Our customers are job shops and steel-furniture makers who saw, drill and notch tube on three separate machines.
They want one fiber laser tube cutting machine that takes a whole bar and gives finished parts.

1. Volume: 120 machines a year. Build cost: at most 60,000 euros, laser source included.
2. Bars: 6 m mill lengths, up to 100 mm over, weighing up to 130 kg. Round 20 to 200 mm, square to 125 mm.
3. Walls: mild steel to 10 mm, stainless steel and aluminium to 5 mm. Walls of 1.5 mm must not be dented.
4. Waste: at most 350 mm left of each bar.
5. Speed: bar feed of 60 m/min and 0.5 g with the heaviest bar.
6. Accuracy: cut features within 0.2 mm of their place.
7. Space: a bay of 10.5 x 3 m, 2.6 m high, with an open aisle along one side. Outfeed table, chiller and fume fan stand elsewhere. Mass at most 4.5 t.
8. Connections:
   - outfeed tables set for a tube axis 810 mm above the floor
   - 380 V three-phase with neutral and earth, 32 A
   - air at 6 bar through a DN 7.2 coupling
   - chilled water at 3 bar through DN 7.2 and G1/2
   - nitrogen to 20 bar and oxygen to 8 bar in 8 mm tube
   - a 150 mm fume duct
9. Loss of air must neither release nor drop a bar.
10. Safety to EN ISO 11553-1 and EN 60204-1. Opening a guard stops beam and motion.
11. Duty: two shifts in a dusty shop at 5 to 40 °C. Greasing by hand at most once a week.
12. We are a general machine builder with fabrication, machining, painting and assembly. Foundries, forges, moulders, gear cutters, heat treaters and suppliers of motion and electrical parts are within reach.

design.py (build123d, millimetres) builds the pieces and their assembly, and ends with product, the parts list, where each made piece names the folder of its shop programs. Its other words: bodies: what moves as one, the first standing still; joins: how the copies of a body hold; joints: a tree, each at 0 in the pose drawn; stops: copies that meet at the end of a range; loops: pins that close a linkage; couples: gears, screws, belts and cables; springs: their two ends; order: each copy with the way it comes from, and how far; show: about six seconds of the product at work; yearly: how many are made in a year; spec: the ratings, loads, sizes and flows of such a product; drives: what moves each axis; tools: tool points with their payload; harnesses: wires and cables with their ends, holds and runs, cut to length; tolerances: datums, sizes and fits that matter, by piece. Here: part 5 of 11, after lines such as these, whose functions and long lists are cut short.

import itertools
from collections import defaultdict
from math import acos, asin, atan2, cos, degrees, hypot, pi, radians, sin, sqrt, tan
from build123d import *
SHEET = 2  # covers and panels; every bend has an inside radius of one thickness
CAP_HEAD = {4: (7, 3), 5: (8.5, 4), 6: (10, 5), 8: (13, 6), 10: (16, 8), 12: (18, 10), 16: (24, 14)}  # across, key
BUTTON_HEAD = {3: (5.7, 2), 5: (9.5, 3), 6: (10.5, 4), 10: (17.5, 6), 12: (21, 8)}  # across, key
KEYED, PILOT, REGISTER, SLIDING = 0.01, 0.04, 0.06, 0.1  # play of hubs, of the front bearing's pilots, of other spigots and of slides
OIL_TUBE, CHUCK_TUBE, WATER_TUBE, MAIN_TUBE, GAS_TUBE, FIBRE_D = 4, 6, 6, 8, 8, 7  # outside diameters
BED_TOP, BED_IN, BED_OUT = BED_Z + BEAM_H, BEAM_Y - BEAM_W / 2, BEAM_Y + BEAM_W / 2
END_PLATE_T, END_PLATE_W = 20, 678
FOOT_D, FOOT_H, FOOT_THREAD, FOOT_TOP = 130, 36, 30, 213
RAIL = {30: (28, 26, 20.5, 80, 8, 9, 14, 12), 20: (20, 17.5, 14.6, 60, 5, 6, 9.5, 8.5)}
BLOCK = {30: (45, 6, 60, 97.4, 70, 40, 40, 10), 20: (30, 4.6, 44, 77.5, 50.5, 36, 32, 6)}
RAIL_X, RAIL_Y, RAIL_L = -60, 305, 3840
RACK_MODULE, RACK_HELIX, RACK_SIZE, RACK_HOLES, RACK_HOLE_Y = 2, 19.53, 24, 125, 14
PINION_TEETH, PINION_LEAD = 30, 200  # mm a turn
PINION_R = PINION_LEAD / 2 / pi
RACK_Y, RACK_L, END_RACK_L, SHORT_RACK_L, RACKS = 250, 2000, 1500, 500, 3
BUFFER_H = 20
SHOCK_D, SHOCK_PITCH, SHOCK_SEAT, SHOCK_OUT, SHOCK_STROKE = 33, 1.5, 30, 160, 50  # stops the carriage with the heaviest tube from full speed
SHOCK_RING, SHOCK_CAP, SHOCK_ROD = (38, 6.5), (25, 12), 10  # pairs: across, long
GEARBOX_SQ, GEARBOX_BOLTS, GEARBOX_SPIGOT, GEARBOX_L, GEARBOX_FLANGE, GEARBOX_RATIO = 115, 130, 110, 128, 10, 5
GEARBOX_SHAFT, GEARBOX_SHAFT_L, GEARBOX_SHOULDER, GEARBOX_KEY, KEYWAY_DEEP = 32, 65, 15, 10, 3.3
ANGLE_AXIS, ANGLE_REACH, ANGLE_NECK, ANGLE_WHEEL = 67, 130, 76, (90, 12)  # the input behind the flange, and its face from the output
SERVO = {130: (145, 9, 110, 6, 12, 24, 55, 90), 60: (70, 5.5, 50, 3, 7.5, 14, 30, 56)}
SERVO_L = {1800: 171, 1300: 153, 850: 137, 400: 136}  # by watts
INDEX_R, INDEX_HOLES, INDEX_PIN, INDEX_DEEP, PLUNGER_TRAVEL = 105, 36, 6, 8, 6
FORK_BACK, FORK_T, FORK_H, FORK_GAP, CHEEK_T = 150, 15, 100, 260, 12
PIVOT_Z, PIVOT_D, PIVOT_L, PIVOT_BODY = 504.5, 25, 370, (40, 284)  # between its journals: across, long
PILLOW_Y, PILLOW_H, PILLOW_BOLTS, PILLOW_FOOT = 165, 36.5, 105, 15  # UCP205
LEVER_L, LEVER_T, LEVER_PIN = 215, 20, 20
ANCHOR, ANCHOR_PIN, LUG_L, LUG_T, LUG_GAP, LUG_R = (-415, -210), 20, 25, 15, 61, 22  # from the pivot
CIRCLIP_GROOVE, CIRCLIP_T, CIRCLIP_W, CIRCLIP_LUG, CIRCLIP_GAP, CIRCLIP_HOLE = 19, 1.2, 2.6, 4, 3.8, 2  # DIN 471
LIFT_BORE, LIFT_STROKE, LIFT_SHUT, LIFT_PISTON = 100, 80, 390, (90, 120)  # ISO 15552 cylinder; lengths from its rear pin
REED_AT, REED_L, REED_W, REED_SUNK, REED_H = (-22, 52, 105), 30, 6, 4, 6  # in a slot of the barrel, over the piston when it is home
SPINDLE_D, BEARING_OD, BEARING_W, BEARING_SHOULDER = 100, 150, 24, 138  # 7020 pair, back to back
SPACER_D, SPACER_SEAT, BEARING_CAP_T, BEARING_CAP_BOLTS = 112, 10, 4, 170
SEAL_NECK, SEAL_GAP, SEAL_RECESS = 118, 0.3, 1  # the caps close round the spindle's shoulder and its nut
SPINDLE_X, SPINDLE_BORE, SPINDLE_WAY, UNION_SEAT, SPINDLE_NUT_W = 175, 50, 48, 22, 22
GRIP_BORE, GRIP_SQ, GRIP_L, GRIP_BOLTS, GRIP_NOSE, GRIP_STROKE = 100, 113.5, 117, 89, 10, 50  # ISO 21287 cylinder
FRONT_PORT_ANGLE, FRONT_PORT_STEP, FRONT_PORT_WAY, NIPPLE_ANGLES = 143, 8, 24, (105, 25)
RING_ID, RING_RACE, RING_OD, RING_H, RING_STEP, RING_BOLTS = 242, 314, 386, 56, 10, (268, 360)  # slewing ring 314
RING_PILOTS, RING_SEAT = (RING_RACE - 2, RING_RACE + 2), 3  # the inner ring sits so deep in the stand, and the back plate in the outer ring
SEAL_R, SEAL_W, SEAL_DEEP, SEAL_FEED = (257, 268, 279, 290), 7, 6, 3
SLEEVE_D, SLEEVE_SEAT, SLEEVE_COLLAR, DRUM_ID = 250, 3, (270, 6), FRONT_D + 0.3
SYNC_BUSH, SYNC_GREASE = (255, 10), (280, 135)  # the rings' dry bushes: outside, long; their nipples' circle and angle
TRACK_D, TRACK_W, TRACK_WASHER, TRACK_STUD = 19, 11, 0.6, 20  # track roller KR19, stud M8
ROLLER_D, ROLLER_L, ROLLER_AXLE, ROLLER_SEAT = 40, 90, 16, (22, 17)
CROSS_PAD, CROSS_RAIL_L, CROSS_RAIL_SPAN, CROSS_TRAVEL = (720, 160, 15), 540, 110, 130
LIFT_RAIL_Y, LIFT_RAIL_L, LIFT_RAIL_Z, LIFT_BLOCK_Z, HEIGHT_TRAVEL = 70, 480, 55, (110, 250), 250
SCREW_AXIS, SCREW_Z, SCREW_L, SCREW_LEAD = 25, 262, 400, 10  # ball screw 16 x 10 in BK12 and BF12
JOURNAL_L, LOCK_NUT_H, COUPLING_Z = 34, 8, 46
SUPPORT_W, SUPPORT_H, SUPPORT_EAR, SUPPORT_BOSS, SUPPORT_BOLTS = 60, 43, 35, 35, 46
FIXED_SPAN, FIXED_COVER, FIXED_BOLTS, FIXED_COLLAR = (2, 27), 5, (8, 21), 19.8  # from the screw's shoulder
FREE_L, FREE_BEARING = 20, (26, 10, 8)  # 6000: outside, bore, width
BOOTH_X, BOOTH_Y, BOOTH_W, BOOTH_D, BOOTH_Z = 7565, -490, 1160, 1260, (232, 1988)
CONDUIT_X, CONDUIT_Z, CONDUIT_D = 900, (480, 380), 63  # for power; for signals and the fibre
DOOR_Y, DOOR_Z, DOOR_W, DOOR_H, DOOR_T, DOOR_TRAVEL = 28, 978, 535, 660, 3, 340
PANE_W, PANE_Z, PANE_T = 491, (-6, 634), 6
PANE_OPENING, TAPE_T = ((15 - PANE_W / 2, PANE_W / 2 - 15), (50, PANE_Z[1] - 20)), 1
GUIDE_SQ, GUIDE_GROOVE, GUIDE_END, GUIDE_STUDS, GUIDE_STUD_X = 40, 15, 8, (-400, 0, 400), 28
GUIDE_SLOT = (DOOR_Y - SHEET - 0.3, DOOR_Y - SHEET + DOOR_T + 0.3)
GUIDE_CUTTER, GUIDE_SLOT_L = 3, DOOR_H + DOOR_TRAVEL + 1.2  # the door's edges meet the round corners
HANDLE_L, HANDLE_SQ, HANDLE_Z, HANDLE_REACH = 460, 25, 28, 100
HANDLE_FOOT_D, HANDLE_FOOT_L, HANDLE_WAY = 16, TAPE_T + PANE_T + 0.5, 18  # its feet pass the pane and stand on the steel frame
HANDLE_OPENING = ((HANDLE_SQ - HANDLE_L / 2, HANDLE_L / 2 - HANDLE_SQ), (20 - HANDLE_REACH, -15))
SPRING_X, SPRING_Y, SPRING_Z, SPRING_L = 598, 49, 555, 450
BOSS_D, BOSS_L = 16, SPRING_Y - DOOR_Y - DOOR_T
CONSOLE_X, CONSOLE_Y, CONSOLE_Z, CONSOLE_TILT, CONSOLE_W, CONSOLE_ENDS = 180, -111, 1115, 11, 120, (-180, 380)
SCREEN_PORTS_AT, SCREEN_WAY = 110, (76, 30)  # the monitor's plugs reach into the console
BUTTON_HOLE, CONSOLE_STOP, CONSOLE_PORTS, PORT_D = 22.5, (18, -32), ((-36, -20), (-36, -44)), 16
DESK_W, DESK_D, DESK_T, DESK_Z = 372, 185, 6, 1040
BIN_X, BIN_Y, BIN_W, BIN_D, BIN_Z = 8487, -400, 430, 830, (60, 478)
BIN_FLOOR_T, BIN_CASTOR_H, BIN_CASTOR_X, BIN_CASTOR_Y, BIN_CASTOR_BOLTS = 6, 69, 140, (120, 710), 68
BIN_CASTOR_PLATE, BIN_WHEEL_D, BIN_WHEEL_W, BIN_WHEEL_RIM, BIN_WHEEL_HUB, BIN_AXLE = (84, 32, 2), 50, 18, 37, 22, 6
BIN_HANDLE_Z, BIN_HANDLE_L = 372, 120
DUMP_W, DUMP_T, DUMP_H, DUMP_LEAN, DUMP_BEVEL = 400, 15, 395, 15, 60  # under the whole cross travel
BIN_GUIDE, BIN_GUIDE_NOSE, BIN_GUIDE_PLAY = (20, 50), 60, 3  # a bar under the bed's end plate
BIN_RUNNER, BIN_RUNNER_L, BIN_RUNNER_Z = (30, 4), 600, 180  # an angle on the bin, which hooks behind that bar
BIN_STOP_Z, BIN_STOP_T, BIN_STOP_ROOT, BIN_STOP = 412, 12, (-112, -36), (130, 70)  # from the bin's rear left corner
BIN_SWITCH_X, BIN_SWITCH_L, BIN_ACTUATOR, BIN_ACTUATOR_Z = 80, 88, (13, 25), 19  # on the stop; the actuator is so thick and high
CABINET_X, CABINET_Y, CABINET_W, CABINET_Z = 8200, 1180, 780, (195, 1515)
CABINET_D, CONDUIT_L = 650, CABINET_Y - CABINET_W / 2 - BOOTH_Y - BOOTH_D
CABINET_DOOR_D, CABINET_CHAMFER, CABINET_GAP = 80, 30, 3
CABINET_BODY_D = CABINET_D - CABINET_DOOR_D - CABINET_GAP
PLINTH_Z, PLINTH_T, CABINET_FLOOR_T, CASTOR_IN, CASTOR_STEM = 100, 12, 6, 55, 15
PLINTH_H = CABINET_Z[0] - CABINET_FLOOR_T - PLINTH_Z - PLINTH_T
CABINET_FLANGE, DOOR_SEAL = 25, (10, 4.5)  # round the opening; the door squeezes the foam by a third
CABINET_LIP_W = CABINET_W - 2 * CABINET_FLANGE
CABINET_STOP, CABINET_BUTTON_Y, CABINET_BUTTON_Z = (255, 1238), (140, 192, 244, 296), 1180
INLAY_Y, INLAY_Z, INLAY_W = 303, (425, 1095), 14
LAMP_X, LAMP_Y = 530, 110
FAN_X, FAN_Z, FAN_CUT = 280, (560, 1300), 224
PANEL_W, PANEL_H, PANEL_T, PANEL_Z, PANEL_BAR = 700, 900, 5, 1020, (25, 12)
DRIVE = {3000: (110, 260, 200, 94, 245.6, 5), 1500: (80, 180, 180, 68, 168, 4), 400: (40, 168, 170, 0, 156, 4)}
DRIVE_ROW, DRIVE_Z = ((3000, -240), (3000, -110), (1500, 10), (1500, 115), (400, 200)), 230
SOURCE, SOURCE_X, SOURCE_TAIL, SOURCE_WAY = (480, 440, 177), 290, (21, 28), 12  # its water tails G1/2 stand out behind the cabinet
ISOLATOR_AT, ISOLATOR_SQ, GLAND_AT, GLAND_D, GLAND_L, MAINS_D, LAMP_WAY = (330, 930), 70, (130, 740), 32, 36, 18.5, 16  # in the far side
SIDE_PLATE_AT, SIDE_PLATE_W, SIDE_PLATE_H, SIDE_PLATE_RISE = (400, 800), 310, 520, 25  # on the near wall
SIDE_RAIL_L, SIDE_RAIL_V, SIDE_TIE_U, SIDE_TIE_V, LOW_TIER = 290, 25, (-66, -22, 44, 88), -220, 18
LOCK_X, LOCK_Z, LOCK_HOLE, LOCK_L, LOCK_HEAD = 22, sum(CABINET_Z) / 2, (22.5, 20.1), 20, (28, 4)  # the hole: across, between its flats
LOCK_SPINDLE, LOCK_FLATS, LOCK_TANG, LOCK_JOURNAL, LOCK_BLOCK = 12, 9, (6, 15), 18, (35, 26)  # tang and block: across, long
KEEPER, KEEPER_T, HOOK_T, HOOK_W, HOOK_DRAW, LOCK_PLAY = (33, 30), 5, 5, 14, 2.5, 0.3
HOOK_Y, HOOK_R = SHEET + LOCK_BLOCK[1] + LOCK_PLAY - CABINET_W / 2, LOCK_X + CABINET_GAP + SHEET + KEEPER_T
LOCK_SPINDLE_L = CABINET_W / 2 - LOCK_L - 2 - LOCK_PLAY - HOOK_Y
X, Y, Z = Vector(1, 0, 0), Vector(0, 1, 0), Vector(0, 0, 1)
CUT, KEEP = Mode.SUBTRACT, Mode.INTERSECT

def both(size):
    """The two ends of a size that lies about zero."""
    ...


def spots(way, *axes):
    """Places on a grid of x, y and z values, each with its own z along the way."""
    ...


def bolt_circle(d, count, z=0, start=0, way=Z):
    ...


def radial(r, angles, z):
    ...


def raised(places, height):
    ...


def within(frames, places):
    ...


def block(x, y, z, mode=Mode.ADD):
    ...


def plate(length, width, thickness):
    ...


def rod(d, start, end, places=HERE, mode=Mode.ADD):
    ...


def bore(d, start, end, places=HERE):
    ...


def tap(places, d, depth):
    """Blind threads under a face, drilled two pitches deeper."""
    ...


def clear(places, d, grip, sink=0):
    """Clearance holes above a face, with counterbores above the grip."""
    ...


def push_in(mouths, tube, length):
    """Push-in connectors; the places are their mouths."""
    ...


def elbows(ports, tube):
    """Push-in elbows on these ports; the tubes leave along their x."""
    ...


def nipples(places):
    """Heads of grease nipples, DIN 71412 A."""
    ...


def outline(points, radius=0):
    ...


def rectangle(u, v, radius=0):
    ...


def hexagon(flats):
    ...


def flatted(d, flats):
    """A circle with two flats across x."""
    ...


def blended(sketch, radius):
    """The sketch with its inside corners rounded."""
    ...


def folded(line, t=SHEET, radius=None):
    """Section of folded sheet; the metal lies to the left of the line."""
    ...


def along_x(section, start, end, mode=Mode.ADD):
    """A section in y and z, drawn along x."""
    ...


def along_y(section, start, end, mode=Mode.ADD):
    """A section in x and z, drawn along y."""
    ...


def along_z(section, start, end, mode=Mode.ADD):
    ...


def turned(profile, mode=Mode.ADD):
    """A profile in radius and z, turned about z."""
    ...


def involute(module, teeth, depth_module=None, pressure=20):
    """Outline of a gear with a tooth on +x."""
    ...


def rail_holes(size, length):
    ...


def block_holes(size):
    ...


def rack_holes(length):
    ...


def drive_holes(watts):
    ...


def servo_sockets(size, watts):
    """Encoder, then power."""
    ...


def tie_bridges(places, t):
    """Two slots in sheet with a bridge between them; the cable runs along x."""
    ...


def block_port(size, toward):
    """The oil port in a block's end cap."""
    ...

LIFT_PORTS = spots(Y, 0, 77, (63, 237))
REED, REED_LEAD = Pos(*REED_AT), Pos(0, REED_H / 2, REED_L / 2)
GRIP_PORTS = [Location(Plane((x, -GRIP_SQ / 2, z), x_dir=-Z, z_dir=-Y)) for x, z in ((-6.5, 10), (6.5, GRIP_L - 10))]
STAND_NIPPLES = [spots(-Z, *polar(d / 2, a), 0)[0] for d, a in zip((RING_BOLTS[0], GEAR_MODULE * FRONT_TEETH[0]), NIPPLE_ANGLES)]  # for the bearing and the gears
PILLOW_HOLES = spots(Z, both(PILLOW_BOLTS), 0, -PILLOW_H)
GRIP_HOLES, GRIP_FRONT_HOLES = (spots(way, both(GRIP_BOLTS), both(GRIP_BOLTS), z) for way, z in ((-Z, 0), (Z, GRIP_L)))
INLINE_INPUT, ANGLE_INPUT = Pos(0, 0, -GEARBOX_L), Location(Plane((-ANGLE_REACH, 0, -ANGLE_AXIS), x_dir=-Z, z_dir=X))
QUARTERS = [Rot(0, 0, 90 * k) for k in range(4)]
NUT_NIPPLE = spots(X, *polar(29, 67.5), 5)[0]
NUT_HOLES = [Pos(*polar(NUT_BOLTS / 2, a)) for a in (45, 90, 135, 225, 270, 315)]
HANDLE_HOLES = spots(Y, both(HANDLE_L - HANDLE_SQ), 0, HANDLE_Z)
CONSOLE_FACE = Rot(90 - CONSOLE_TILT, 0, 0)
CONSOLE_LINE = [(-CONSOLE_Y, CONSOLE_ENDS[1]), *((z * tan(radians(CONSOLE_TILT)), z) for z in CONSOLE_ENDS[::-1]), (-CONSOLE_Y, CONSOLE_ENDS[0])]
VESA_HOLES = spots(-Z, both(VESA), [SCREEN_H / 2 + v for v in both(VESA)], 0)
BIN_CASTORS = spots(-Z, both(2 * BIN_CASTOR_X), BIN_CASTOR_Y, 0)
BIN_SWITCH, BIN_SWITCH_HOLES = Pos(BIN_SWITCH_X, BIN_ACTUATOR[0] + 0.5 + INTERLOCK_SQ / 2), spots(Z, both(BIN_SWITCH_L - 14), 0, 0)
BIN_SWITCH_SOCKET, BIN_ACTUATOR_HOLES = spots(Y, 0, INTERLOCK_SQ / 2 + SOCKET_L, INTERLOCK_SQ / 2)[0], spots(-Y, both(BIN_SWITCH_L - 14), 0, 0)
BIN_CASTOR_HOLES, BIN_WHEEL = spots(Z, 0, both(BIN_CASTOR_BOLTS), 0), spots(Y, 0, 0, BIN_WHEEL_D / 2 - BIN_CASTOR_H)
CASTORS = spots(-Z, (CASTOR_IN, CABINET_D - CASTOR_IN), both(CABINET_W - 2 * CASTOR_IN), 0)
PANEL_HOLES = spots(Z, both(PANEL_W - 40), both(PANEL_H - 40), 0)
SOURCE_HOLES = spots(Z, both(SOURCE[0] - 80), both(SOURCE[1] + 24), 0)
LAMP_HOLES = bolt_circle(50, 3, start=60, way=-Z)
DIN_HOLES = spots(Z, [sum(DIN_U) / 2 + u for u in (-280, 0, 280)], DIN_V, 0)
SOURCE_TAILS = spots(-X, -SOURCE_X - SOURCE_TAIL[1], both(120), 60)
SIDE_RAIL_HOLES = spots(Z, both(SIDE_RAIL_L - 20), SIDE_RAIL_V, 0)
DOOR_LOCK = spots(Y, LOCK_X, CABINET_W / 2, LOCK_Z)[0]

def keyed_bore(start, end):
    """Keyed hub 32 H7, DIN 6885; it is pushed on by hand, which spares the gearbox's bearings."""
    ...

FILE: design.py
def make_door_window():
    """Filter sheet for 1070 nm, bonded to the frame with foam tape."""
    with BuildPart() as pane:
        block(both(PANE_W), (-PANE_T, 0), PANE_Z)
        bore(HANDLE_WAY, -PANE_T, 0, HANDLE_HOLES)
    return pane.part


def make_window_tape():
    with BuildPart() as tape:
        block(both(PANE_W), (-TAPE_T, 0), (0, PANE_Z[1]))
        along_y(rectangle(*PANE_OPENING, 10), -TAPE_T, 0, CUT)
        bore(HANDLE_WAY, -TAPE_T, 0, HANDLE_HOLES)
    return tape.part


def make_door_guide():
    """The ends of its groove stop the door."""
    with BuildPart() as guide:
        block((0, GUIDE_SQ), (0, GUIDE_SQ), both(DOOR_H + DOOR_TRAVEL + 2 * GUIDE_END))
        along_x(rectangle(GUIDE_SLOT, both(GUIDE_SLOT_L), GUIDE_CUTTER / 2), 0, GUIDE_GROOVE, CUT)
        studs = spots(Y, GUIDE_STUD_X, 0, GUIDE_STUDS)
        bore(7, 0, GUIDE_SQ, studs)
        bore(18, GUIDE_SQ / 2, GUIDE_SQ, studs)
    return guide.part


def handle_blank():
    return rectangle(both(HANDLE_L), (-HANDLE_REACH, HANDLE_FOOT_L), 3)


def make_door_handle():
    feet = within([Pos(0, 0, -HANDLE_Z)], HANDLE_HOLES)
    with BuildPart() as frame:
        along_z(handle_blank(), *both(HANDLE_SQ))
        block(both(HANDLE_L), (0, HANDLE_FOOT_L), both(HANDLE_SQ), CUT)
        along_z(rectangle(*HANDLE_OPENING, 8), *both(HANDLE_SQ), CUT)
        rod(HANDLE_FOOT_D, 0, HANDLE_FOOT_L, feet)
        tap(raised(feet, HANDLE_FOOT_L), 8, 20)
    return frame.part


def boss(length):
    with BuildPart() as stud:
        rod(BOSS_D, 0, length)
        tap(spots(Z, 0, 0, length), 8, 12)
    return stud.part


def make_short_boss():
    return boss(BOSS_L)


def make_long_boss():
    return boss(SPRING_Y - SHEET)


def make_console():
    """Its origin lies under the screen's lower edge; VESA 75 for the screen, a 22 hole for the stop button."""
    with BuildPart() as console:
        along_x(folded(CONSOLE_LINE), *both(CONSOLE_W - 2 * SHEET))
        clear(within([CONSOLE_FACE], VESA_HOLES), 4, SHEET)
        bore(BUTTON_HOLE, -SHEET, 0, [CONSOLE_FACE * Pos(CONSOLE_STOP)])
        bore(PORT_D + 0.2, -SHEET, 0, [CONSOLE_FACE * Pos(p) for p in CONSOLE_PORTS])
        extrude(CONSOLE_FACE * Pos(0, SCREEN_PORTS_AT) * rectangle(*map(both, SCREEN_WAY), 5), -SHEET, mode=CUT)
    return console.part


def make_console_cheek():
    with BuildPart() as cheek:
        along_x(outline(CONSOLE_LINE), *both(SHEET))
    return cheek.part


def make_keyboard_shelf():
    with BuildPart() as shelf:
        along_z(rectangle(both(DESK_W), (-DESK_D, 0), 6), 0, DESK_T)
    return shelf.part


def make_keyboard_rib():
    drop = 100
    foot = -drop * tan(radians(CONSOLE_TILT))
    with BuildPart() as rib:
        along_x(outline([(0, 0), (30 - DESK_D, 0), (30 - DESK_D, -10), (foot - 25, -25), (foot - 12, -drop), (foot, -drop)]), *both(DESK_T))
    return rib.part


# ---------------------------------------------------------------- Scrap bin; z = 0 under its floor
def make_bin_wall():
    left, right = both(BIN_W)
    with BuildPart() as wall:
        along_z(folded([(left, 0), (right, 0), (right, BIN_D)]), *(z - BIN_CASTOR_H for z in BIN_Z))
        clear(spots(Y, both(BIN_HANDLE_L), 0, BIN_HANDLE_Z - BIN_CASTOR_H), 6, SHEET)
    return wall.part


def make_bin_back():
    """With the left side."""
    left, right = both(BIN_W)
    with BuildPart() as back:
        along_z(folded([(right - SHEET, 0), (left, 0), (left, SHEET - BIN_D)]), *(z - BIN_CASTOR_H for z in BIN_Z))
        clear(within([Pos(left + BIN_SWITCH_X, 0, BIN_STOP_Z + BIN_ACTUATOR_Z - BIN_CASTOR_H)], BIN_ACTUATOR_HOLES), 5, SHEET)
    return back.part


def make_bin_floor():
    with BuildPart() as floor:
        along_z(rectangle(both(BIN_W - 2 * SHEET), (SHEET, BIN_D - SHEET), 3), 0, BIN_FLOOR_T)
        bore(6, -BIN_FLOOR_T, 0, within(BIN_CASTORS, BIN_CASTOR_HOLES))
    return floor.part


def make_beam_dump():
    """Leans on the left wall, its top edge under the chute's lip, so that it takes the whole spent beam at a glancing angle and sheds the slag."""
    length = DUMP_H / cos(radians(DUMP_LEAN))
    section = [(0, 0), (DUMP_T, -DUMP_T * tan(radians(DUMP_LEAN))), (DUMP_T, length - DUMP_T * tan(radians(DUMP_BEVEL))), (0, length)]
    with BuildPart() as dump:
        along_y(outline(section), *both(DUMP_W))
    return dump.part


def make_bin_runner():
    leg, t = BIN_RUNNER
    with BuildPart() as runner:
        along_y(outline([(0, 0), (leg, 0), (leg, t), (t, t), (t, leg), (0, leg)]), -BIN_RUNNER_L, 0)
    return runner.part


def make_bin_guide():
    """Its nose draws the bin in under the beam; x = 0 faces the bin."""
    (width, height), (near, far) = BIN_GUIDE, both(END_PLATE_W)
    with BuildPart() as guide:
        along_z(outline([(0, near), (0, far), (-width, far), (-width, near + width * tan(radians(BIN_GUIDE_NOSE)))]), -height, 0)
    return guide.part


def make_bin_stop():
    """Reaches from the far beam round the bin's corner, which is the origin, stops the bin and carries its interlock."""
    (left, right), (reach, depth), beam = BIN_STOP_ROOT, BIN_STOP, BED_OUT - BIN_Y - BIN_D
    shape = outline([(left, beam), (right, beam), (right, 0), (reach, 0), (reach, depth), (left + depth, depth), (left, 0)])
    with BuildPart() as stop:
        along_z(blended(shape, 15), -BIN_STOP_T, 0)
        bore(4, -BIN_STOP_T, 0, within([BIN_SWITCH], BIN_SWITCH_HOLES))
    return stop.part


# ---------------------------------------------------------------- Control cabinet
def cabinet_front(depth):
    """Plan of the chamfered front, from x = 0 to so far."""
    half, c = CABINET_W / 2, CABINET_CHAMFER
    return [(0, -half), (depth - c, -half), (depth, c - half), (depth, half - c), (depth - c, half), (0, half)]


def make_cabinet_shell():
    half, front, lip = CABINET_W / 2, CABINET_BODY_D, CABINET_LIP_W / 2
    with BuildPart() as shell:
        along_z(folded([(front, lip), (front, half), (0, half), (0, -half), (front, -half), (front, -lip)]), 0, CABINET_Z[1] - CABINET_Z[0])
        bore(CONDUIT_D + 1, 0, SHEET, spots(Y, BOOTH_X + CONDUIT_X - CABINET_X, -half, [z - CABINET_Z[0] for z in CONDUIT_Z]))
        bore(SOURCE_TAIL[0] + 1, -SOURCE_X, 0, within([Pos(SOURCE_X, 0)], SOURCE_TAILS))
        for (x, z), d in ((ISOLATOR_AT, BUTTON_HOLE), (GLAND_AT, GLAND_D + 0.5)):
            bore(d, -SHEET, 0, spots(Y, x, half, z - CABINET_Z[0]))
        with Locations(*spots(Z, FAN_X, half, [z - CABINET_Z[0] for z in FAN_Z])):
            block(both(FAN_CUT), (-SHEET, 0), both(FAN_CUT), CUT)
    return shell.part


def seal_lip(edge, line):
    """Folds a lip for the door's seal at this x of a flat sheet, with a relief at each end."""
    block((edge - 3 * SHEET, edge + 3 * SHEET), both(CABINET_LIP_W + SHEET), (0, SHEET), CUT)
    along_y(folded([(edge + x, z) for x, z in line]), *both(CABINET_LIP_W - SHEET))


def make_cabinet_roof():
    with BuildPart() as roof:
        along_z(rectangle((0, CABINET_BODY_D), both(CABINET_W), 2 * SHEET), 0, SHEET)
        seal_lip(CABINET_BODY_D, [(0, SHEET - CABINET_FLANGE), (0, SHEET), (-4 * SHEET, SHEET)])
        clear(within([Pos(LAMP_X, LAMP_Y, SHEET)], LAMP_HOLES), 4, SHEET)
        bore(LAMP_WAY, 0, SHEET, [Pos(LAMP_X, LAMP_Y)])
    return roof.part


def make_cabinet_floor():
    with BuildPart() as floor:
        along_z(outline(cabinet_front(CABINET_D)), -CABINET_FLOOR_T, 0)
        bore(6, -CABINET_FLOOR_T, 0, within([Pos(SOURCE_X, 0)], SOURCE_HOLES))
    return floor.part


def make_cabinet_sill():
    with BuildPart() as sill:
        block((-SHEET, 0), both(CABINET_LIP_W), (0, CABINET_GAP + CABINET_FLANGE))
    return sill.part


def make_plinth():
    with BuildPart() as plinth:
        along_z(folded(cabinet_front(CABINET_D)), 0, PLINTH_H)
    return plinth.part


def make_plinth_back():
    with BuildPart() as back:
        block((0, SHEET), both(CABINET_W - 2 * SHEET - 1), (0, PLINTH_H))
    return back.part


def make_plinth_base():
    with BuildPart() as base:
        along_z(outline(cabinet_front(CABINET_D)), 0, PLINTH_T)
        along_z(rectangle((2 * CASTOR_IN, CABINET_D - 2 * CASTOR_IN), both(CABINET_W - 4 * CASTOR_IN), 30), 0, PLINTH_T, CUT)
        bore(12, -PLINTH_T, 0, CASTORS)
    return base.part


def make_cabinet_door():
    low, lip = CABINET_Z[0], CABINET_LIP_W / 2
    with BuildPart() as door:
        along_z(folded([(0, -lip), *cabinet_front(CABINET_DOOR_D), (0, lip)]), CABINET_GAP + SHEET, CABINET_Z[1] - low)
        buttons = spots(X, CABINET_DOOR_D, CABINET_STOP[0], CABINET_STOP[1] - low) + spots(X, CABINET_DOOR_D, CABINET_BUTTON_Y, CABINET_BUTTON_Z - low)
        bore(BUTTON_HOLE, -SHEET, 0, buttons)
        extrude(Pos(0, 0, -low) * DOOR_LOCK * flatted(*LOCK_HOLE), -SHEET, mode=CUT)
    return door.part


def make_cabinet_door_cap():
    with BuildPart() as cap:
        along_z(outline(cabinet_front(CABINET_DOOR_D)), 0, SHEET)
        seal_lip(0, [(0, CABINET_FLANGE), (0, 0), (4 * SHEET, 0)])
    return cap.part

def make_door_keeper():
    """Lies behind the opening's near flange, and stands out past it for the hook."""
    with BuildPart() as keeper:
        along_x(rectangle((0, KEEPER[0]), (0, KEEPER[1]), 3), -KEEPER_T, 0)
    return keeper.part


def make_lock_block():
    with BuildPart() as bearing:
        plate(LOCK_BLOCK[0], *LOCK_BLOCK)
        bore(LOCK_SPINDLE + 0.2, 0, LOCK_BLOCK[1])
    return bearing.part


def make_lock_spindle():
    """Pushed in through the lock's hole: its flats take the hook at z = 0, and its tang goes into the lock."""
    flats, long = LOCK_TANG
    with BuildPart() as spindle:
        along_z(flatted(LOCK_SPINDLE, LOCK_FLATS), -LOCK_JOURNAL, HOOK_T)
        rod(LOCK_SPINDLE, HOOK_T, LOCK_SPINDLE_L - long)
        along_z(flatted(LOCK_SPINDLE, flats), LOCK_SPINDLE_L - long, LOCK_SPINDLE_L)
    return spindle.part


def make_lock_hook():
    """Its ramp draws the door onto the seal. It comes from below, so that the locked door can't be lifted off its hinges; y points down."""
    r, w = HOOK_R, HOOK_W
    with BuildPart() as hook:
        along_z(outline([(w, -w), (w, w), (-r - w, w), (-r - w, -w), (-r - HOOK_DRAW, -w), (-r, -4), (-r, 2), (-w - 4, 2), (-w, -w)], 1.5), 0, HOOK_T)
        along_z(flatted(LOCK_SPINDLE + 2 * SLIDING, LOCK_FLATS + 2 * SLIDING), 0, HOOK_T, CUT)
    return hook.part


def make_door_seal():
    (width, t), height = DOOR_SEAL, CABINET_Z[1] + SHEET - CABINET_Z[0] - CABINET_GAP
    with BuildPart() as seal:
        for inset, mode in ((3 * SHEET, Mode.ADD), (3 * SHEET + width, CUT)):
            block((0, t), both(CABINET_W - 2 * inset), (inset, height - inset), mode)
    return seal.part


def make_door_inlay():
    with BuildPart() as inlay:
        block((0, SHEET), both(INLAY_W), (0, INLAY_Z[1] - INLAY_Z[0]))
    return inlay.part


def make_mounting_bar():
    width, t = PANEL_BAR
    with BuildPart() as bar:
        plate(width, PANEL_H, t)
        bore(8, 0, t, spots(Z, 0, both(PANEL_H - 40), 0))
    return bar.part


def make_mounting_plate():
    with BuildPart() as panel:
        plate(PANEL_W, PANEL_H, PANEL_T)
        clear(PANEL_HOLES, 8, PANEL_T)
        bore(5, 0, PANEL_T, DIN_HOLES)
        for watts, u in DRIVE_ROW:
            bore(DRIVE[watts][5], 0, PANEL_T, within([Pos(u, DRIVE_Z)], drive_holes(watts)))
    return panel.part


def make_side_plate():
    """Carries the field wiring's rail; z = 0 on its face."""
    left, right = both(SIDE_PLATE_W)
    with BuildPart() as panel:
        along_y(folded([(right, -SIDE_PLATE_RISE), (right, 0), (left, 0), (left, -SIDE_PLATE_RISE)], PANEL_T), *both(SIDE_PLATE_H))
        bore(5, -PANEL_T, 0, SIDE_RAIL_HOLES)
        tie_bridges(within(spots(Z, SIDE_TIE_U, SIDE_TIE_V, 0), [QUARTERS[1]]), PANEL_T)
    return panel.part


# ---------------------------------------------------------------- Bought: fasteners
def make_cap_screw(d, length):
    across, key = CAP_HEAD[d]
    with BuildPart() as screw:
        rod(across, 0, d)
        rod(d, -length, 0)
        along_z(hexagon(key), 0.45 * d, d, CUT)
    return screw.part


def make_button_screw(d, length):
    (across, key), high = BUTTON_HEAD[d], 0.55 * d
    with BuildPart() as screw:
        turned([(0, -length), (d / 2, -length), (d / 2, 0), (across / 2, 0), (across / 2, 0.2 * high), (0.42 * across, 0.6 * high), (0.24 * across, high), (0, high)])
        along_z(hexagon(key), 0.35 * high, high, CUT)
    return screw.part


def make_countersunk_screw(d, length):
    with BuildPart() as screw:
        turned([(0, -length), (d / 2, -length), (d / 2, -0.62 * d), (1.12 * d, 0), (0, 0)])
        along_z(hexagon(BUTTON_HEAD[d][1]), -0.4 * d, 0, CUT)
    return screw.part


def ring(outside, inside, height):
    with BuildPart() as part:
        rod(outside, 0, height)
        bore(inside, 0, height)
    return part.part


def nut(d, flats, height):
    with BuildPart() as part:
        along_z(hexagon(flats), 0, height)
        bore(d, 0, height)
    return part.part


def make_guide_nut():
    with BuildPart() as part:
        add(nut(5, 8, 4.7))
        turned([(2.5, 4.7), (3.75, 4.7), (3.2, 6.2), (2.5, 6.2)])
    return part.part


def make_leg_nut():
    return nut(12, 18, 10.8)


def make_guide_stud():
    with BuildPart() as stud:
        rod(6.5, 0, 0.8)
        rod(5, 0, 30)
    return stud.part


def make_dowel(d, length):
    with BuildPart() as pin:
        rod(d, 0, length)
        chamfer(pin.edges().filter_by(GeomType.CIRCLE), 0.8)
    return pin.part


def make_set_screw(d, length):
    with BuildPart() as screw:
        rod(d, -length, 0)
        chamfer(screw.edges().sort_by(Axis.Z)[0], 0.1 * d)
        along_z(hexagon(d / 2), -2, 0, CUT)
    return screw.part


def make_anchor_pin():
    grip = LUG_GAP + 2 * LUG_T
    with BuildPart() as pin:
        rod(ANCHOR_PIN + 8, 0, 4)
        rod(ANCHOR_PIN - REGISTER, -grip - 5, 0)
        chamfer(pin.edges().sort_by(Axis.Z)[0], 1)
        revolve(Plane.XZ * rectangle((CIRCLIP_GROOVE / 2, ANCHOR_PIN), (-grip - CIRCLIP_T - 0.3, -grip - 0.2)), Axis.Z, mode=CUT)
    return pin.part


def make_anchor_circlip():
    """It thins toward its lugs."""
    r, lugs = CIRCLIP_GROOVE / 2, both(CIRCLIP_GAP + 2 * CIRCLIP_HOLE)
    with BuildPart() as circlip:
        with BuildSketch() as flat:
            with Locations((0, 0.2 * CIRCLIP_W)):
                Circle(r + 0.8 * CIRCLIP_W)
            with Locations(*((x, -0.6 * r) for x in lugs)):
                Rectangle(2 * CIRCLIP_HOLE, r + CIRCLIP_LUG, align=(Align.CENTER, Align.MAX))
            Circle(r + CIRCLIP_LUG, mode=KEEP)
            Circle(r, mode=CUT)
            Rectangle(CIRCLIP_GAP, r + 2 * CIRCLIP_LUG, align=(Align.CENTER, Align.MAX), mode=CUT)
            fillet(flat.vertices(), 0.15 * CIRCLIP_W)
            with Locations(*((x, -sqrt((r + CIRCLIP_LUG - CIRCLIP_HOLE) ** 2 - x**2)) for x in lugs)):
                Circle(CIRCLIP_HOLE / 2, mode=CUT)  # for the pliers
        extrude(amount=CIRCLIP_T)
    return circlip.part


def make_lever_pin():
    with BuildPart() as screw:
        rod(30, 0, 14)
        rod(LEVER_PIN - REGISTER, -2 * LEVER_T, 0)
        rod(16, -2 * LEVER_T - 22, 0)
        along_z(hexagon(10), 7, 14, CUT)
    return screw.part


def make_lever_nut():
    with BuildPart() as part:
        add(nut(16, 24, 14.8))
        turned([(8, 0), (12, 0), (14, 1.6), (14, 13.2), (12, 14.8), (8, 14.8)], KEEP)
        turned([(8, 14.8), (11.4, 14.8), (11.4, 17.8), (9.6, 19.6), (8, 19.6)])
    return part.part


def make_lifting_eye():
    with BuildPart() as eye:
        rod(12, -20.5, 0)
        turned([(0, 0), (15, 0), (15, 5), (9, 10), (0, 10)])
        with Locations((0, 0, 26)):
            Torus(21, 6, rotation=(90, 0, 0))
    return eye.part


def make_feed_buffer():
    """Hydraulic shock absorber with its lock nut; its stroke lies beyond the feed's travel."""
    cap = SHOCK_OUT - SHOCK_CAP[1]
    with BuildPart() as absorber:
        rod(SHOCK_D, 2 - SHOCK_SEAT, cap - SHOCK_STROKE)
        rod(SHOCK_RING[0], 0, SHOCK_RING[1])
        rod(SHOCK_ROD, 0, cap)  # the rod and its cap are one with the body
        rod(SHOCK_CAP[0], cap, SHOCK_OUT)
    return absorber.part


def make_slide_buffer():
    with BuildPart() as buffer:
        rod(BUFFER_H, 0, BUFFER_H)
        rod(6, -18, 0)
    return buffer.part


# ---------------------------------------------------------------- Bought: feet and castors
def make_levelling_foot():
    r = FOOT_D / 2
    with BuildPart() as foot:
        turned([(0, 0), (r - 3, 0), (r, 3), (r, FOOT_H - 12), (r - 10, FOOT_H - 2), (25, FOOT_H), (0, FOOT_H)])
        along_z(hexagon(41), FOOT_H, FOOT_H + 22)
        rod(FOOT_THREAD, FOOT_H, FOOT_TOP)
    return foot.part


def make_enclosure_foot():
    with BuildPart() as foot:
        turned([(0, 0), (30, 0), (30, 10), (10, 18), (0, 18)])
        along_z(hexagon(17), 18, 26)
        rod(12, 26, 106)
    return foot.part


def make_bin_castor():
    length, width, t = BIN_CASTOR_PLATE
    axle = BIN_WHEEL[0].position.Z
    with BuildPart() as castor:
        along_z(rectangle(both(length), both(width), 7), -t, 0)
        along_y(outline([(-17, -t), (17, -t), (7, axle), (-7, axle)]), *both(BIN_WHEEL_HUB + 2 * t))
        rod(16, *both(BIN_WHEEL_HUB + 2 * t), BIN_WHEEL)
        block(both(length), both(BIN_WHEEL_HUB), (-BIN_CASTOR_H, -t), CUT)
        for side in (-1, 1):  # the axle's head and nut
            extrude(spots(Y * side, 0, side * (BIN_WHEEL_HUB / 2 + t), axle)[0] * hexagon(10), 4)
        rod(BIN_AXLE, *both(BIN_WHEEL_HUB), BIN_WHEEL)
        clear(spots(-Z, both(BIN_CASTOR_BOLTS), 0, 0), 6, t)
    return castor.part


def make_bin_castor_wheel():
    with BuildPart() as wheel:
        rod(BIN_WHEEL_D, *both(BIN_WHEEL_W), BIN_WHEEL)
        fillet(wheel.edges().filter_by(GeomType.CIRCLE), 4)
        bore(BIN_WHEEL_RIM, *both(BIN_WHEEL_W), BIN_WHEEL)
        rod(BIN_WHEEL_RIM, *both(7), BIN_WHEEL)
        rod(14, *both(BIN_WHEEL_HUB - 0.4), BIN_WHEEL)
        bore(BIN_AXLE + 0.2, *both(BIN_WHEEL_HUB), BIN_WHEEL)
    return wheel.part


def make_cabinet_castor():
    """z points down from its plate; a levelling pad stands beside the wheel."""
    with BuildPart() as castor:
        along_z(rectangle(both(76), both(76), 6), 0, 5)
        rod(56, 5, 22)
        along_y(outline([(-34, 20), (30, 20), (50, 60), (46, 88), (-44, 84), (-46, 45)], 8), -23, 23)
        rod(44, 60, PLINTH_Z - 4, [Pos(-26, 0)])
        bore(54, -14, 14, spots(Y, 28, 0, PLINTH_Z - 25))
        rod(8, -25, 25, spots(Y, 28, 0, PLINTH_Z - 25))
        rod(12, -CASTOR_STEM, 0)
    return castor.part


def make_cabinet_castor_wheel():
    with BuildPart() as wheel:
        rod(50, *both(27.6))
        bore(8.1, *both(28))
    return wheel.part


# ---------------------------------------------------------------- Bought: guides, racks, screw, bearings
def rail_section(size, play=0):
    w, h, n = RAIL[size][0] / 2 + play, RAIL[size][1], RAIL[size][2] / 2 + play
    half = [(w, 0), (w, h * 0.45), (n, h * 0.58), (n, h * 0.68), (w, h * 0.8), (w, h * 0.95 + play), (w - h * 0.05, h + play)]
    return outline(half + [(-y, z) for y, z in half[::-1]])


def profile_rail(size, length):
    _, height, _, _, _, hole, head, sink = RAIL[size]
    with BuildPart() as rail:
        along_x(rail_section(size), *both(length))
        bore(hole, 0, height, rail_holes(size, length))
        bore(head, height - sink, height, rail_holes(size, length))
    return rail.part


def guide_block(size, oil=None):
    """With an elbow that points the way given for its oil line, or with a grease nipple."""
    top, gap, width, length, steel, _, _, deep = BLOCK[size]
    with BuildPart() as carriage:
        block(both(steel), both(width), (gap, top))
        block(both(length), both(width - 2), (gap, top - 1))  # end caps and wipers
        along_x(rail_section(size, 0.15), *both(length), CUT)
        bore(RAIL[size][4], -deep, 0, block_holes(size))
        if oil is None:
            nipples(block_port(size, Y))
        else:
            elbows(block_port(size, oil), OIL_TUBE)
    return carriage.part


def make_feed_rail():
    return profile_rail(30, RAIL_L)


def make_feed_block():
    return guide_block(30, Z)


def make_cross_rail():
    return profile_rail(20, CROSS_RAIL_L)


def make_cross_block():
    return guide_block(20, Y)


def make_far_cross_block():
    return guide_block(20, -Y)


def make_height_rail():
    return profile_rail(20, LIFT_RAIL_L)


def make_height_block():
    return guide_block(20)


def helical_rack(length):
    """y = 0 is the pitch line, the teeth look to -y, and a gap lies at x = 0 at half height."""
    pitch, m, lean = PINION_LEAD / PINION_TEETH, RACK_MODULE, RACK_SIZE * tan(radians(RACK_HELIX))
    flank = tan(radians(20)) / cos(radians(RACK_HELIX))
    gap = [(side * (pitch / 4 - y * flank), y) for side, y in ((-1, -m), (-1, 1.25 * m), (1, 1.25 * m), (1, -m))]
    teeth = [(k * pitch + x - lean / 2, y) for k in range(-2, round(length / pitch) + 3) for x, y in gap]
    with BuildPart() as rack:
        extrude(outline([*teeth, (teeth[-1][0], RACK_SIZE - m), (teeth[0][0], RACK_SIZE - m)]), hypot(lean, RACK_SIZE), dir=Vector(lean, 0, RACK_SIZE).normalized())
        block((0.05, length - 0.05), both(3 * RACK_SIZE), both(3 * RACK_SIZE), KEEP)
        clear(rack_holes(length), 6, RACK_SIZE - 7, 7)
    return rack.part


def make_rack():
    return helical_rack(RACK_L)


def make_end_rack():
    return helical_rack(END_RACK_L)


def make_short_rack():
    return helical_rack(SHORT_RACK_L)


def make_rack_pinion():
    """z = 0 at half the rack's height. Its shrink disc clamps it on the shaft without play."""
    width = RACK_SIZE - 2
    twist = degrees(width * tan(radians(RACK_HELIX)) / PINION_R)
    pressure = degrees(atan2(tan(radians(20)), cos(radians(RACK_HELIX))))
    section = Pos(0, 0, -width / 2) * Rot(0, 0, twist / 2) * involute(2 * PINION_R / PINION_TEETH, PINION_TEETH, RACK_MODULE, pressure)
    with BuildPart() as pinion:
        add(Solid.extrude_linear_with_rotation(section, (0, 0, -width / 2), (0, 0, width), -twist))
        rod(44, -38, -width / 2)
        rod(72, -36, -18)
        for head in bolt_circle(58, 6, -18):
            extrude(head * hexagon(8), 3.5)
        keyed_bore(-38, width / 2)
    return pinion.part


def make_ball_screw():
    """z = 0 on the fixed bearing; its thread hangs below."""
    with BuildPart() as screw:
        rod(16, -SCREW_L, 0)
        rod(12, 0, COUPLING_Z - 2)
        rod(10, -SCREW_L - 15, COUPLING_Z + 13)
        rod(13, -SCREW_L - 6, 0)
    return screw.part


def make_ball_nut():
    with BuildPart() as part:
        rod(48, 0, 10)
        block(both(40), both(48), (0, 10), KEEP)
        rod(27.98, -47, 0)
        bore(16.1, -47, 10)
        clear(NUT_HOLES, 5, 10)
        rod(8, 0, 11, radial(23, [67.5], 5))  # its angled nipple looks at the slide
        nipples(raised([NUT_NIPPLE], 3))
    return part.part


def screw_support(span, holes):
    """The screw runs along z, and the foot lies under it in y."""
    block(both(SUPPORT_W), (-SCREW_AXIS, SUPPORT_EAR - SCREW_AXIS), span)
    block(both(SUPPORT_BOSS), (-SCREW_AXIS, SUPPORT_H - SCREW_AXIS), span)
    clear(spots(Y, both(SUPPORT_BOLTS), -SCREW_AXIS, holes), 6, SUPPORT_EAR)


def make_fixed_support():
    near, far = FIXED_SPAN
    with BuildPart() as support:
        screw_support((-far, -near), [-z for z in FIXED_BOLTS])
        block(both(SUPPORT_BOSS - 2), both(SUPPORT_BOSS - 2), (-far - FIXED_COVER, -far))
        bore(FIXED_COLLAR + SLIDING, -JOURNAL_L, 0)
    return support.part


def make_fixed_support_bearing():
    """Its inner rings and collars."""
    with BuildPart() as bearing:
        rod(FIXED_COLLAR, -JOURNAL_L, 0)
        bore(12, -JOURNAL_L, 0)
    return bearing.part


def make_free_support():
    with BuildPart() as support:
        screw_support(both(FREE_L), 0)
        bore(FREE_BEARING[0] + REGISTER, *both(FREE_L))
    return support.part


def make_free_support_bearing():
    outside, inside, width = FREE_BEARING
    with BuildPart() as bearing:
        rod(outside, *both(width))
        chamfer(bearing.edges().filter_by(GeomType.CIRCLE), 0.4)
        for z in both(width):  # the shields
            revolve(Plane.XZ * rectangle((inside / 2 + 2, outside / 2 - 2), (z - 0.5, z + 0.5)), Axis.Z, mode=CUT)
        bore(inside, *both(width))
    return bearing.part


def make_screw_lock_nut():
    return nut(12, 19, LOCK_NUT_H)


def make_screw_coupling():
    with BuildPart() as coupling:
        rod(40, 0, 14, spots(Z, 0, 0, (0, 30)))
        rod(32, 14, 30)
        rod(38, 0, 2, spots(Z, 0, 0, (15, 19, 23, 27)))
        bore(10, 0, 22)
        bore(SERVO[60][5], 22, 44)
    return coupling.part


def make_spindle_bearing_outer():
    """Sealed on both sides, and greased for life."""
    with BuildPart() as outer:
        add(ring(BEARING_OD, 134, BEARING_W))
        bore(139.6, 7, BEARING_W - 7)
        for z in (1, BEARING_W - 2.5):
            revolve(Plane.XZ * rectangle((58.2, 68), (z, z + 1.5)), Axis.Z)
    return outer.part


def make_spindle_bearing_inner():
    with BuildPart() as inner:
        rod(116, 0, BEARING_W)
        rod(139.5, 7.05, BEARING_W - 7.05)  # the row of balls
        bore(SPINDLE_D, 0, BEARING_W)
    return inner.part


def make_spindle_nut():
    with BuildPart() as part:
        rod(130, 0, SPINDLE_NUT_W - BEARING_CAP_T - 1)
        rod(SEAL_NECK, 0, SPINDLE_NUT_W)
        bore(SPINDLE_D, 0, SPINDLE_NUT_W)
        with Locations(*QUARTERS):
            block((61, 66), both(10), (0, SPINDLE_NUT_W), CUT)
    return part.part


def make_chuck_bearing_inner():
    with BuildPart() as inner:
        rod(RING_PILOTS[0], 0, RING_H - RING_STEP)
        rod(RING_RACE + 16, 20, RING_H - 20)  # the row of balls
        bore(RING_ID, 0, RING_H)
        bore(10, 0, 22, bolt_circle(RING_BOLTS[0], 12))
        bore(5, -RING_H / 2 - 3, 0, STAND_NIPPLES[:1])  # grease way to the balls
        bore(4, 0, 40, radial(RING_BOLTS[0] / 2, NIPPLE_ANGLES[:1], RING_H / 2))
    return inner.part


def make_chuck_bearing_outer():
    with BuildPart() as outer:
        rod(RING_OD, RING_STEP, RING_H)
        bore(RING_PILOTS[1], RING_STEP, RING_H)
        bore(RING_RACE + 16.2, 19.95, RING_H - 19.95)
        bore(10, -22, 0, bolt_circle(RING_BOLTS[1], 12, RING_H))
    return outer.part


def make_pillow_block():
    """The shaft runs along y through the origin."""
    with BuildPart() as housing:
        along_z(rectangle(both(140), both(38), 8), -PILLOW_H, PILLOW_FOOT - PILLOW_H)
        along_y(outline([(-40, -PILLOW_H), (40, -PILLOW_H), (34, 0), (-34, 0)]), *both(27))
        rod(69, *both(27), spots(Y, 0, 0, 0))
        bore(33.8, *both(38), spots(Y, 0, 0, 0))
        bore(46.1, *both(12.1), spots(Y, 0, 0, 0))
        bore(13, 0, PILLOW_FOOT, PILLOW_HOLES)
    return housing.part


def make_pillow_block_ring():
    """Its split collar squeezes the slit inner ring onto the shaft."""
    with BuildPart() as inner:
        rod(33.7, -13, 21.1)
        rod(46, *both(12))  # the row of balls
        rod(42, 14, 22)
        bore(PIVOT_D, *both(44))
        block(both(1.5), (0, 21), (14, 22), CUT)
        bore(6, 6, 21, spots(X, 0, 16.8, 18))  # the well of its clamp screw
    return inner.part


def make_index_plunger():
    with BuildPart() as body:
        rod(12, -CHEEK_T, 0)
        along_z(hexagon(14), 0, 8)
        bore(INDEX_PIN + 0.1, -CHEEK_T, 8)
        bore(9, -8, PLUNGER_TRAVEL - 5)
    return body.part


def make_index_pin():
    with BuildPart() as pin:
        rod(INDEX_PIN, -CHEEK_T - PLUNGER_TRAVEL - 1, 8)
        rod(8.8, -8, -5)
        turned([(0, 8), (8, 8), (8, 18), (12.5, 22), (12.5, 27), (0, 29)])
    return pin.part


def make_air_seal(track):
    """Air presses it against the chuck and passes through it; vented, it runs clear. It floats in its groove, on a lip at each flank."""
    r, height, body, lip = SEAL_R[track], SEAL_DEEP + 0.8, SEAL_W / 2 - 0.25, SEAL_W / 2 + 0.7
    flank = [(body, 0), (body, 0.5), (lip, 1.2), (body, 3), (body, height)]
    with BuildPart() as seal:
        turned([(r + u, z) for u, z in flank] + [(r - u, z) for u, z in flank[::-1]])
        for z in (0, height):
            revolve(Plane.XZ * rectangle([r + u for u in both(SEAL_FEED + 0.5)], (z - 1.5, z + 1.5)), Axis.Z, mode=CUT)
        bore(2, 0, height, bolt_circle(2 * r, 8, start=20))
    return seal.part


def make_roller_bearing():
    return ring(ROLLER_SEAT[0], ROLLER_AXLE + 0.04, 16)


def make_track_roller():
    """Stud and outer ring as one piece"""
    with BuildPart() as roller:
        rod(TRACK_D, -TRACK_WASHER - TRACK_W, -TRACK_WASHER)
        chamfer(roller.edges().filter_by(GeomType.CIRCLE), 0.3)
        rod(15, -TRACK_WASHER, 0)
        rod(8, 0, TRACK_STUD)
        along_z(hexagon(4), -TRACK_WASHER - TRACK_W, -TRACK_W / 2, CUT)
    return roller.part


def make_ring_bush():
    return ring(SYNC_BUSH[0], SLEEVE_D, SYNC_BUSH[1])


# ---------------------------------------------------------------- Bought: motors and gearboxes
def servo_case(size, watts):
    (bolts, hole, spigot, high, flange, shaft, _, encoder), length = SERVO[size], SERVO_L[watts]
    back = 0.3 * encoder - length
    with BuildPart() as case:
        block(both(size), both(size), (back, 0))
        chamfer(case.edges().filter_by(Axis.Z), 0.06 * size)
        with Locations(*[Rot(0, 0, 45) * turn for turn in QUARTERS]):
            block((bolts / 2 - hole, size), both(size), (back, -flange), CUT)  # room for the screws
        rod(encoder, -length, back)
        rod(spigot - 0.04, 0, high)
        bore(hole, -flange, 0, bolt_circle(bolts, 4, start=45))
        rod(0.2 * size, -0.15 * size, 0, servo_sockets(size, watts))
        bore(shaft + 0.2, -0.7 * length, high)
    return case.part


def make_servo_shaft(size):
    with BuildPart() as shaft:
        rod(SERVO[size][5], -90, SERVO[size][6])
    return shaft.part


def make_feed_motor():
    return servo_case(130, 1800)


def make_front_chuck_motor():
    return servo_case(130, 1800)


def make_rear_chuck_motor():
    return servo_case(130, 1300)


def make_cross_motor():
    return servo_case(130, 850)


def make_height_motor():
    return servo_case(60, 400)


def gearbox_housing(motor):
    """Output flange 115 on z = 0, and a servo 130 input at the motor's place."""
    bolts, _, spigot, *_ = SERVO[130]
    with BuildPart() as housing:
        for size, place, t in ((GEARBOX_SQ, Pos(0, 0, -GEARBOX_FLANGE), GEARBOX_FLANGE), (130, motor, 26)):
            with BuildSketch(place) as flange:
                Rectangle(size, size)
                chamfer(flange.vertices(), 6)
            extrude(amount=t)
        rod(112, -GEARBOX_L, 0)
        rod(ANGLE_NECK, 0, GEARBOX_L - GEARBOX_FLANGE, [motor])
        rod(GEARBOX_SPIGOT - 0.04, 0, 12)
        bore(9, -GEARBOX_FLANGE, 0, bolt_circle(GEARBOX_BOLTS, 4, start=45))
        bore(spigot, 0, 7, [motor])
        bore(42.8, 0, 63, [motor])
        bore(8, 0, 16, within([motor], bolt_circle(bolts, 4, start=45)))
    return housing.part


def make_gearbox():
    with BuildPart() as housing:
        add(gearbox_housing(INLINE_INPUT))
        bore(GEARBOX_SHAFT + 0.2, -GEARBOX_L, 12)
    return housing.part


def make_angle_gearbox():
    with BuildPart() as housing:
        add(gearbox_housing(ANGLE_INPUT))
        bore(GEARBOX_SHAFT + 0.2, -ANGLE_AXIS, 12)
        bore(ANGLE_WHEEL[0] + 2, -ANGLE_AXIS - 10, ANGLE_WHEEL[1] + 10 - ANGLE_AXIS)
        bore(18.2, 0, ANGLE_REACH, [ANGLE_INPUT])
    return housing.part


def make_gearbox_shaft():
    with BuildPart() as shaft:
        rod(GEARBOX_SHAFT - KEYED, 63.5 - GEARBOX_L, GEARBOX_SHAFT_L)
        block(both(GEARBOX_KEY - 0.03), (0, GEARBOX_SHAFT / 2 + 3), (20, GEARBOX_SHAFT_L - 5))  # key h9, DIN 6885
        rod(40, 12.2, GEARBOX_SHOULDER)
        bore(18.2, -GEARBOX_L, 85.2 - GEARBOX_L)
        bore(12, GEARBOX_SHAFT_L - 28, GEARBOX_SHAFT_L)  # centre thread M12, DIN 332
    return shaft.part


def make_gearbox_hub():
    with BuildPart() as hub:
        rod(42.4, 8, 62.7)
        rod(18, 8, 85)  # the sun wheel in the planet carrier
        bore(SERVO[130][5], 8, 61)
    return hub.part


def make_angle_gearbox_shaft():
    with BuildPart() as shaft:
        add(make_gearbox_shaft())
        rod(ANGLE_WHEEL[0], 0, ANGLE_WHEEL[1], [Pos(0, 0, 9.2 - ANGLE_AXIS)])  # the crown wheel
        rod(GEARBOX_SHAFT - KEYED, 63.5 - GEARBOX_L, 0)
    return shaft.part


def make_angle_gearbox_hub():
    with BuildPart() as hub:
        add(make_gearbox_hub())
        rod(18, 62, ANGLE_REACH - GEARBOX_SHAFT)  # the bevel pinion
    return hub.part


# ---------------------------------------------------------------- Bought: air and oil
def make_lift_cylinder():
    """With its rear eye, whose pin lies along y at the origin. The piloted checks on its ports hold the tube up when air or a hose fails."""
    with BuildPart() as body:
        along_z(rectangle(both(104), both(104), 18), 41, 259)
        for ends in ((27, 84), (216, 259)):
            along_z(rectangle(both(110), both(110), 8), *ends)
        rod(55, 259, 297)
        block(both(2 * ANCHOR_PIN), both(LUG_GAP - 1), (0, 27))
        rod(2 * ANCHOR_PIN, *both(LUG_GAP - 1), spots(Y, 0, 0, 0))
        bore(ANCHOR_PIN, *both(LUG_GAP), spots(Y, 0, 0, 0))
        bore(LIFT_BORE, LIFT_PISTON[0], LIFT_PISTON[1] + LIFT_STROKE)
        bore(25.2, LIFT_PISTON[1], 297)
        block(both(26), (55, 72), (48, 252))  # valve block over both ports
        rod(10, 0, 22, spots(-X, 0, 63.5, (63, 237)))  # its throttles
        push_in(LIFT_PORTS, MAIN_TUBE, 22)
        with Locations(REED):
            block(both(REED_W), (-REED_SUNK, 0), (-20, 100), CUT)
    return body.part


def make_lift_rod():
    """With its fork, drawn in."""
    with BuildPart() as piston:
        rod(LIFT_BORE - 2 * SLIDING, *LIFT_PISTON)
        rod(25, LIFT_PISTON[1], LIFT_SHUT - 80)
        rod(34, LIFT_SHUT - 80, LIFT_SHUT - 55)
        block(both(40), both(2 * LEVER_T), (LIFT_SHUT - 55, LIFT_SHUT + 22))
        block(both(40), both(LEVER_T + 0.4), (LIFT_SHUT - 40, LIFT_SHUT + 22), CUT)
        bore(LEVER_PIN, *both(2 * LEVER_T), spots(Y, 0, 0, LIFT_SHUT))
    return piston.part


def make_reed_switch():
    """Its grub screw wedges it in the barrel's slot."""
    with BuildPart() as switch:
        block(both(REED_W), (-REED_SUNK, REED_H), both(REED_L))
        bore(3, -1.5, 0, spots(Y, 0, REED_H, 5 - REED_L / 2))
    return switch.part


def make_grip_cylinder():
    """The piloted checks on its ports keep the grip when air, a hose or the union's seals fail."""
    with BuildPart() as body:
        along_z(rectangle(both(GRIP_SQ), both(GRIP_SQ), 8), 0, GRIP_L)
        bore(GRIP_BORE, 20, 34 + GRIP_STROKE)
        bore(20.2, 34, GRIP_L)
        bore(10, -17, 0, GRIP_HOLES)
        bore(10, -20, 0, GRIP_FRONT_HOLES)
        with Locations((0, -GRIP_SQ / 2, GRIP_L / 2)):  # valve block over both ports
            block(both(28), (-4, 0), both(GRIP_L - 4))
            block((-34, -14), (-16, 0), both(54))
        elbows(GRIP_PORTS, CHUCK_TUBE)
    return body.part


def make_grip_rod():
    with BuildPart() as piston:
        rod(GRIP_BORE - 2 * SLIDING, 20, 34)
        rod(20, 34, GRIP_L + GRIP_NOSE)
        bore(12, GRIP_L + GRIP_NOSE - 20, GRIP_L + GRIP_NOSE)
    return piston.part
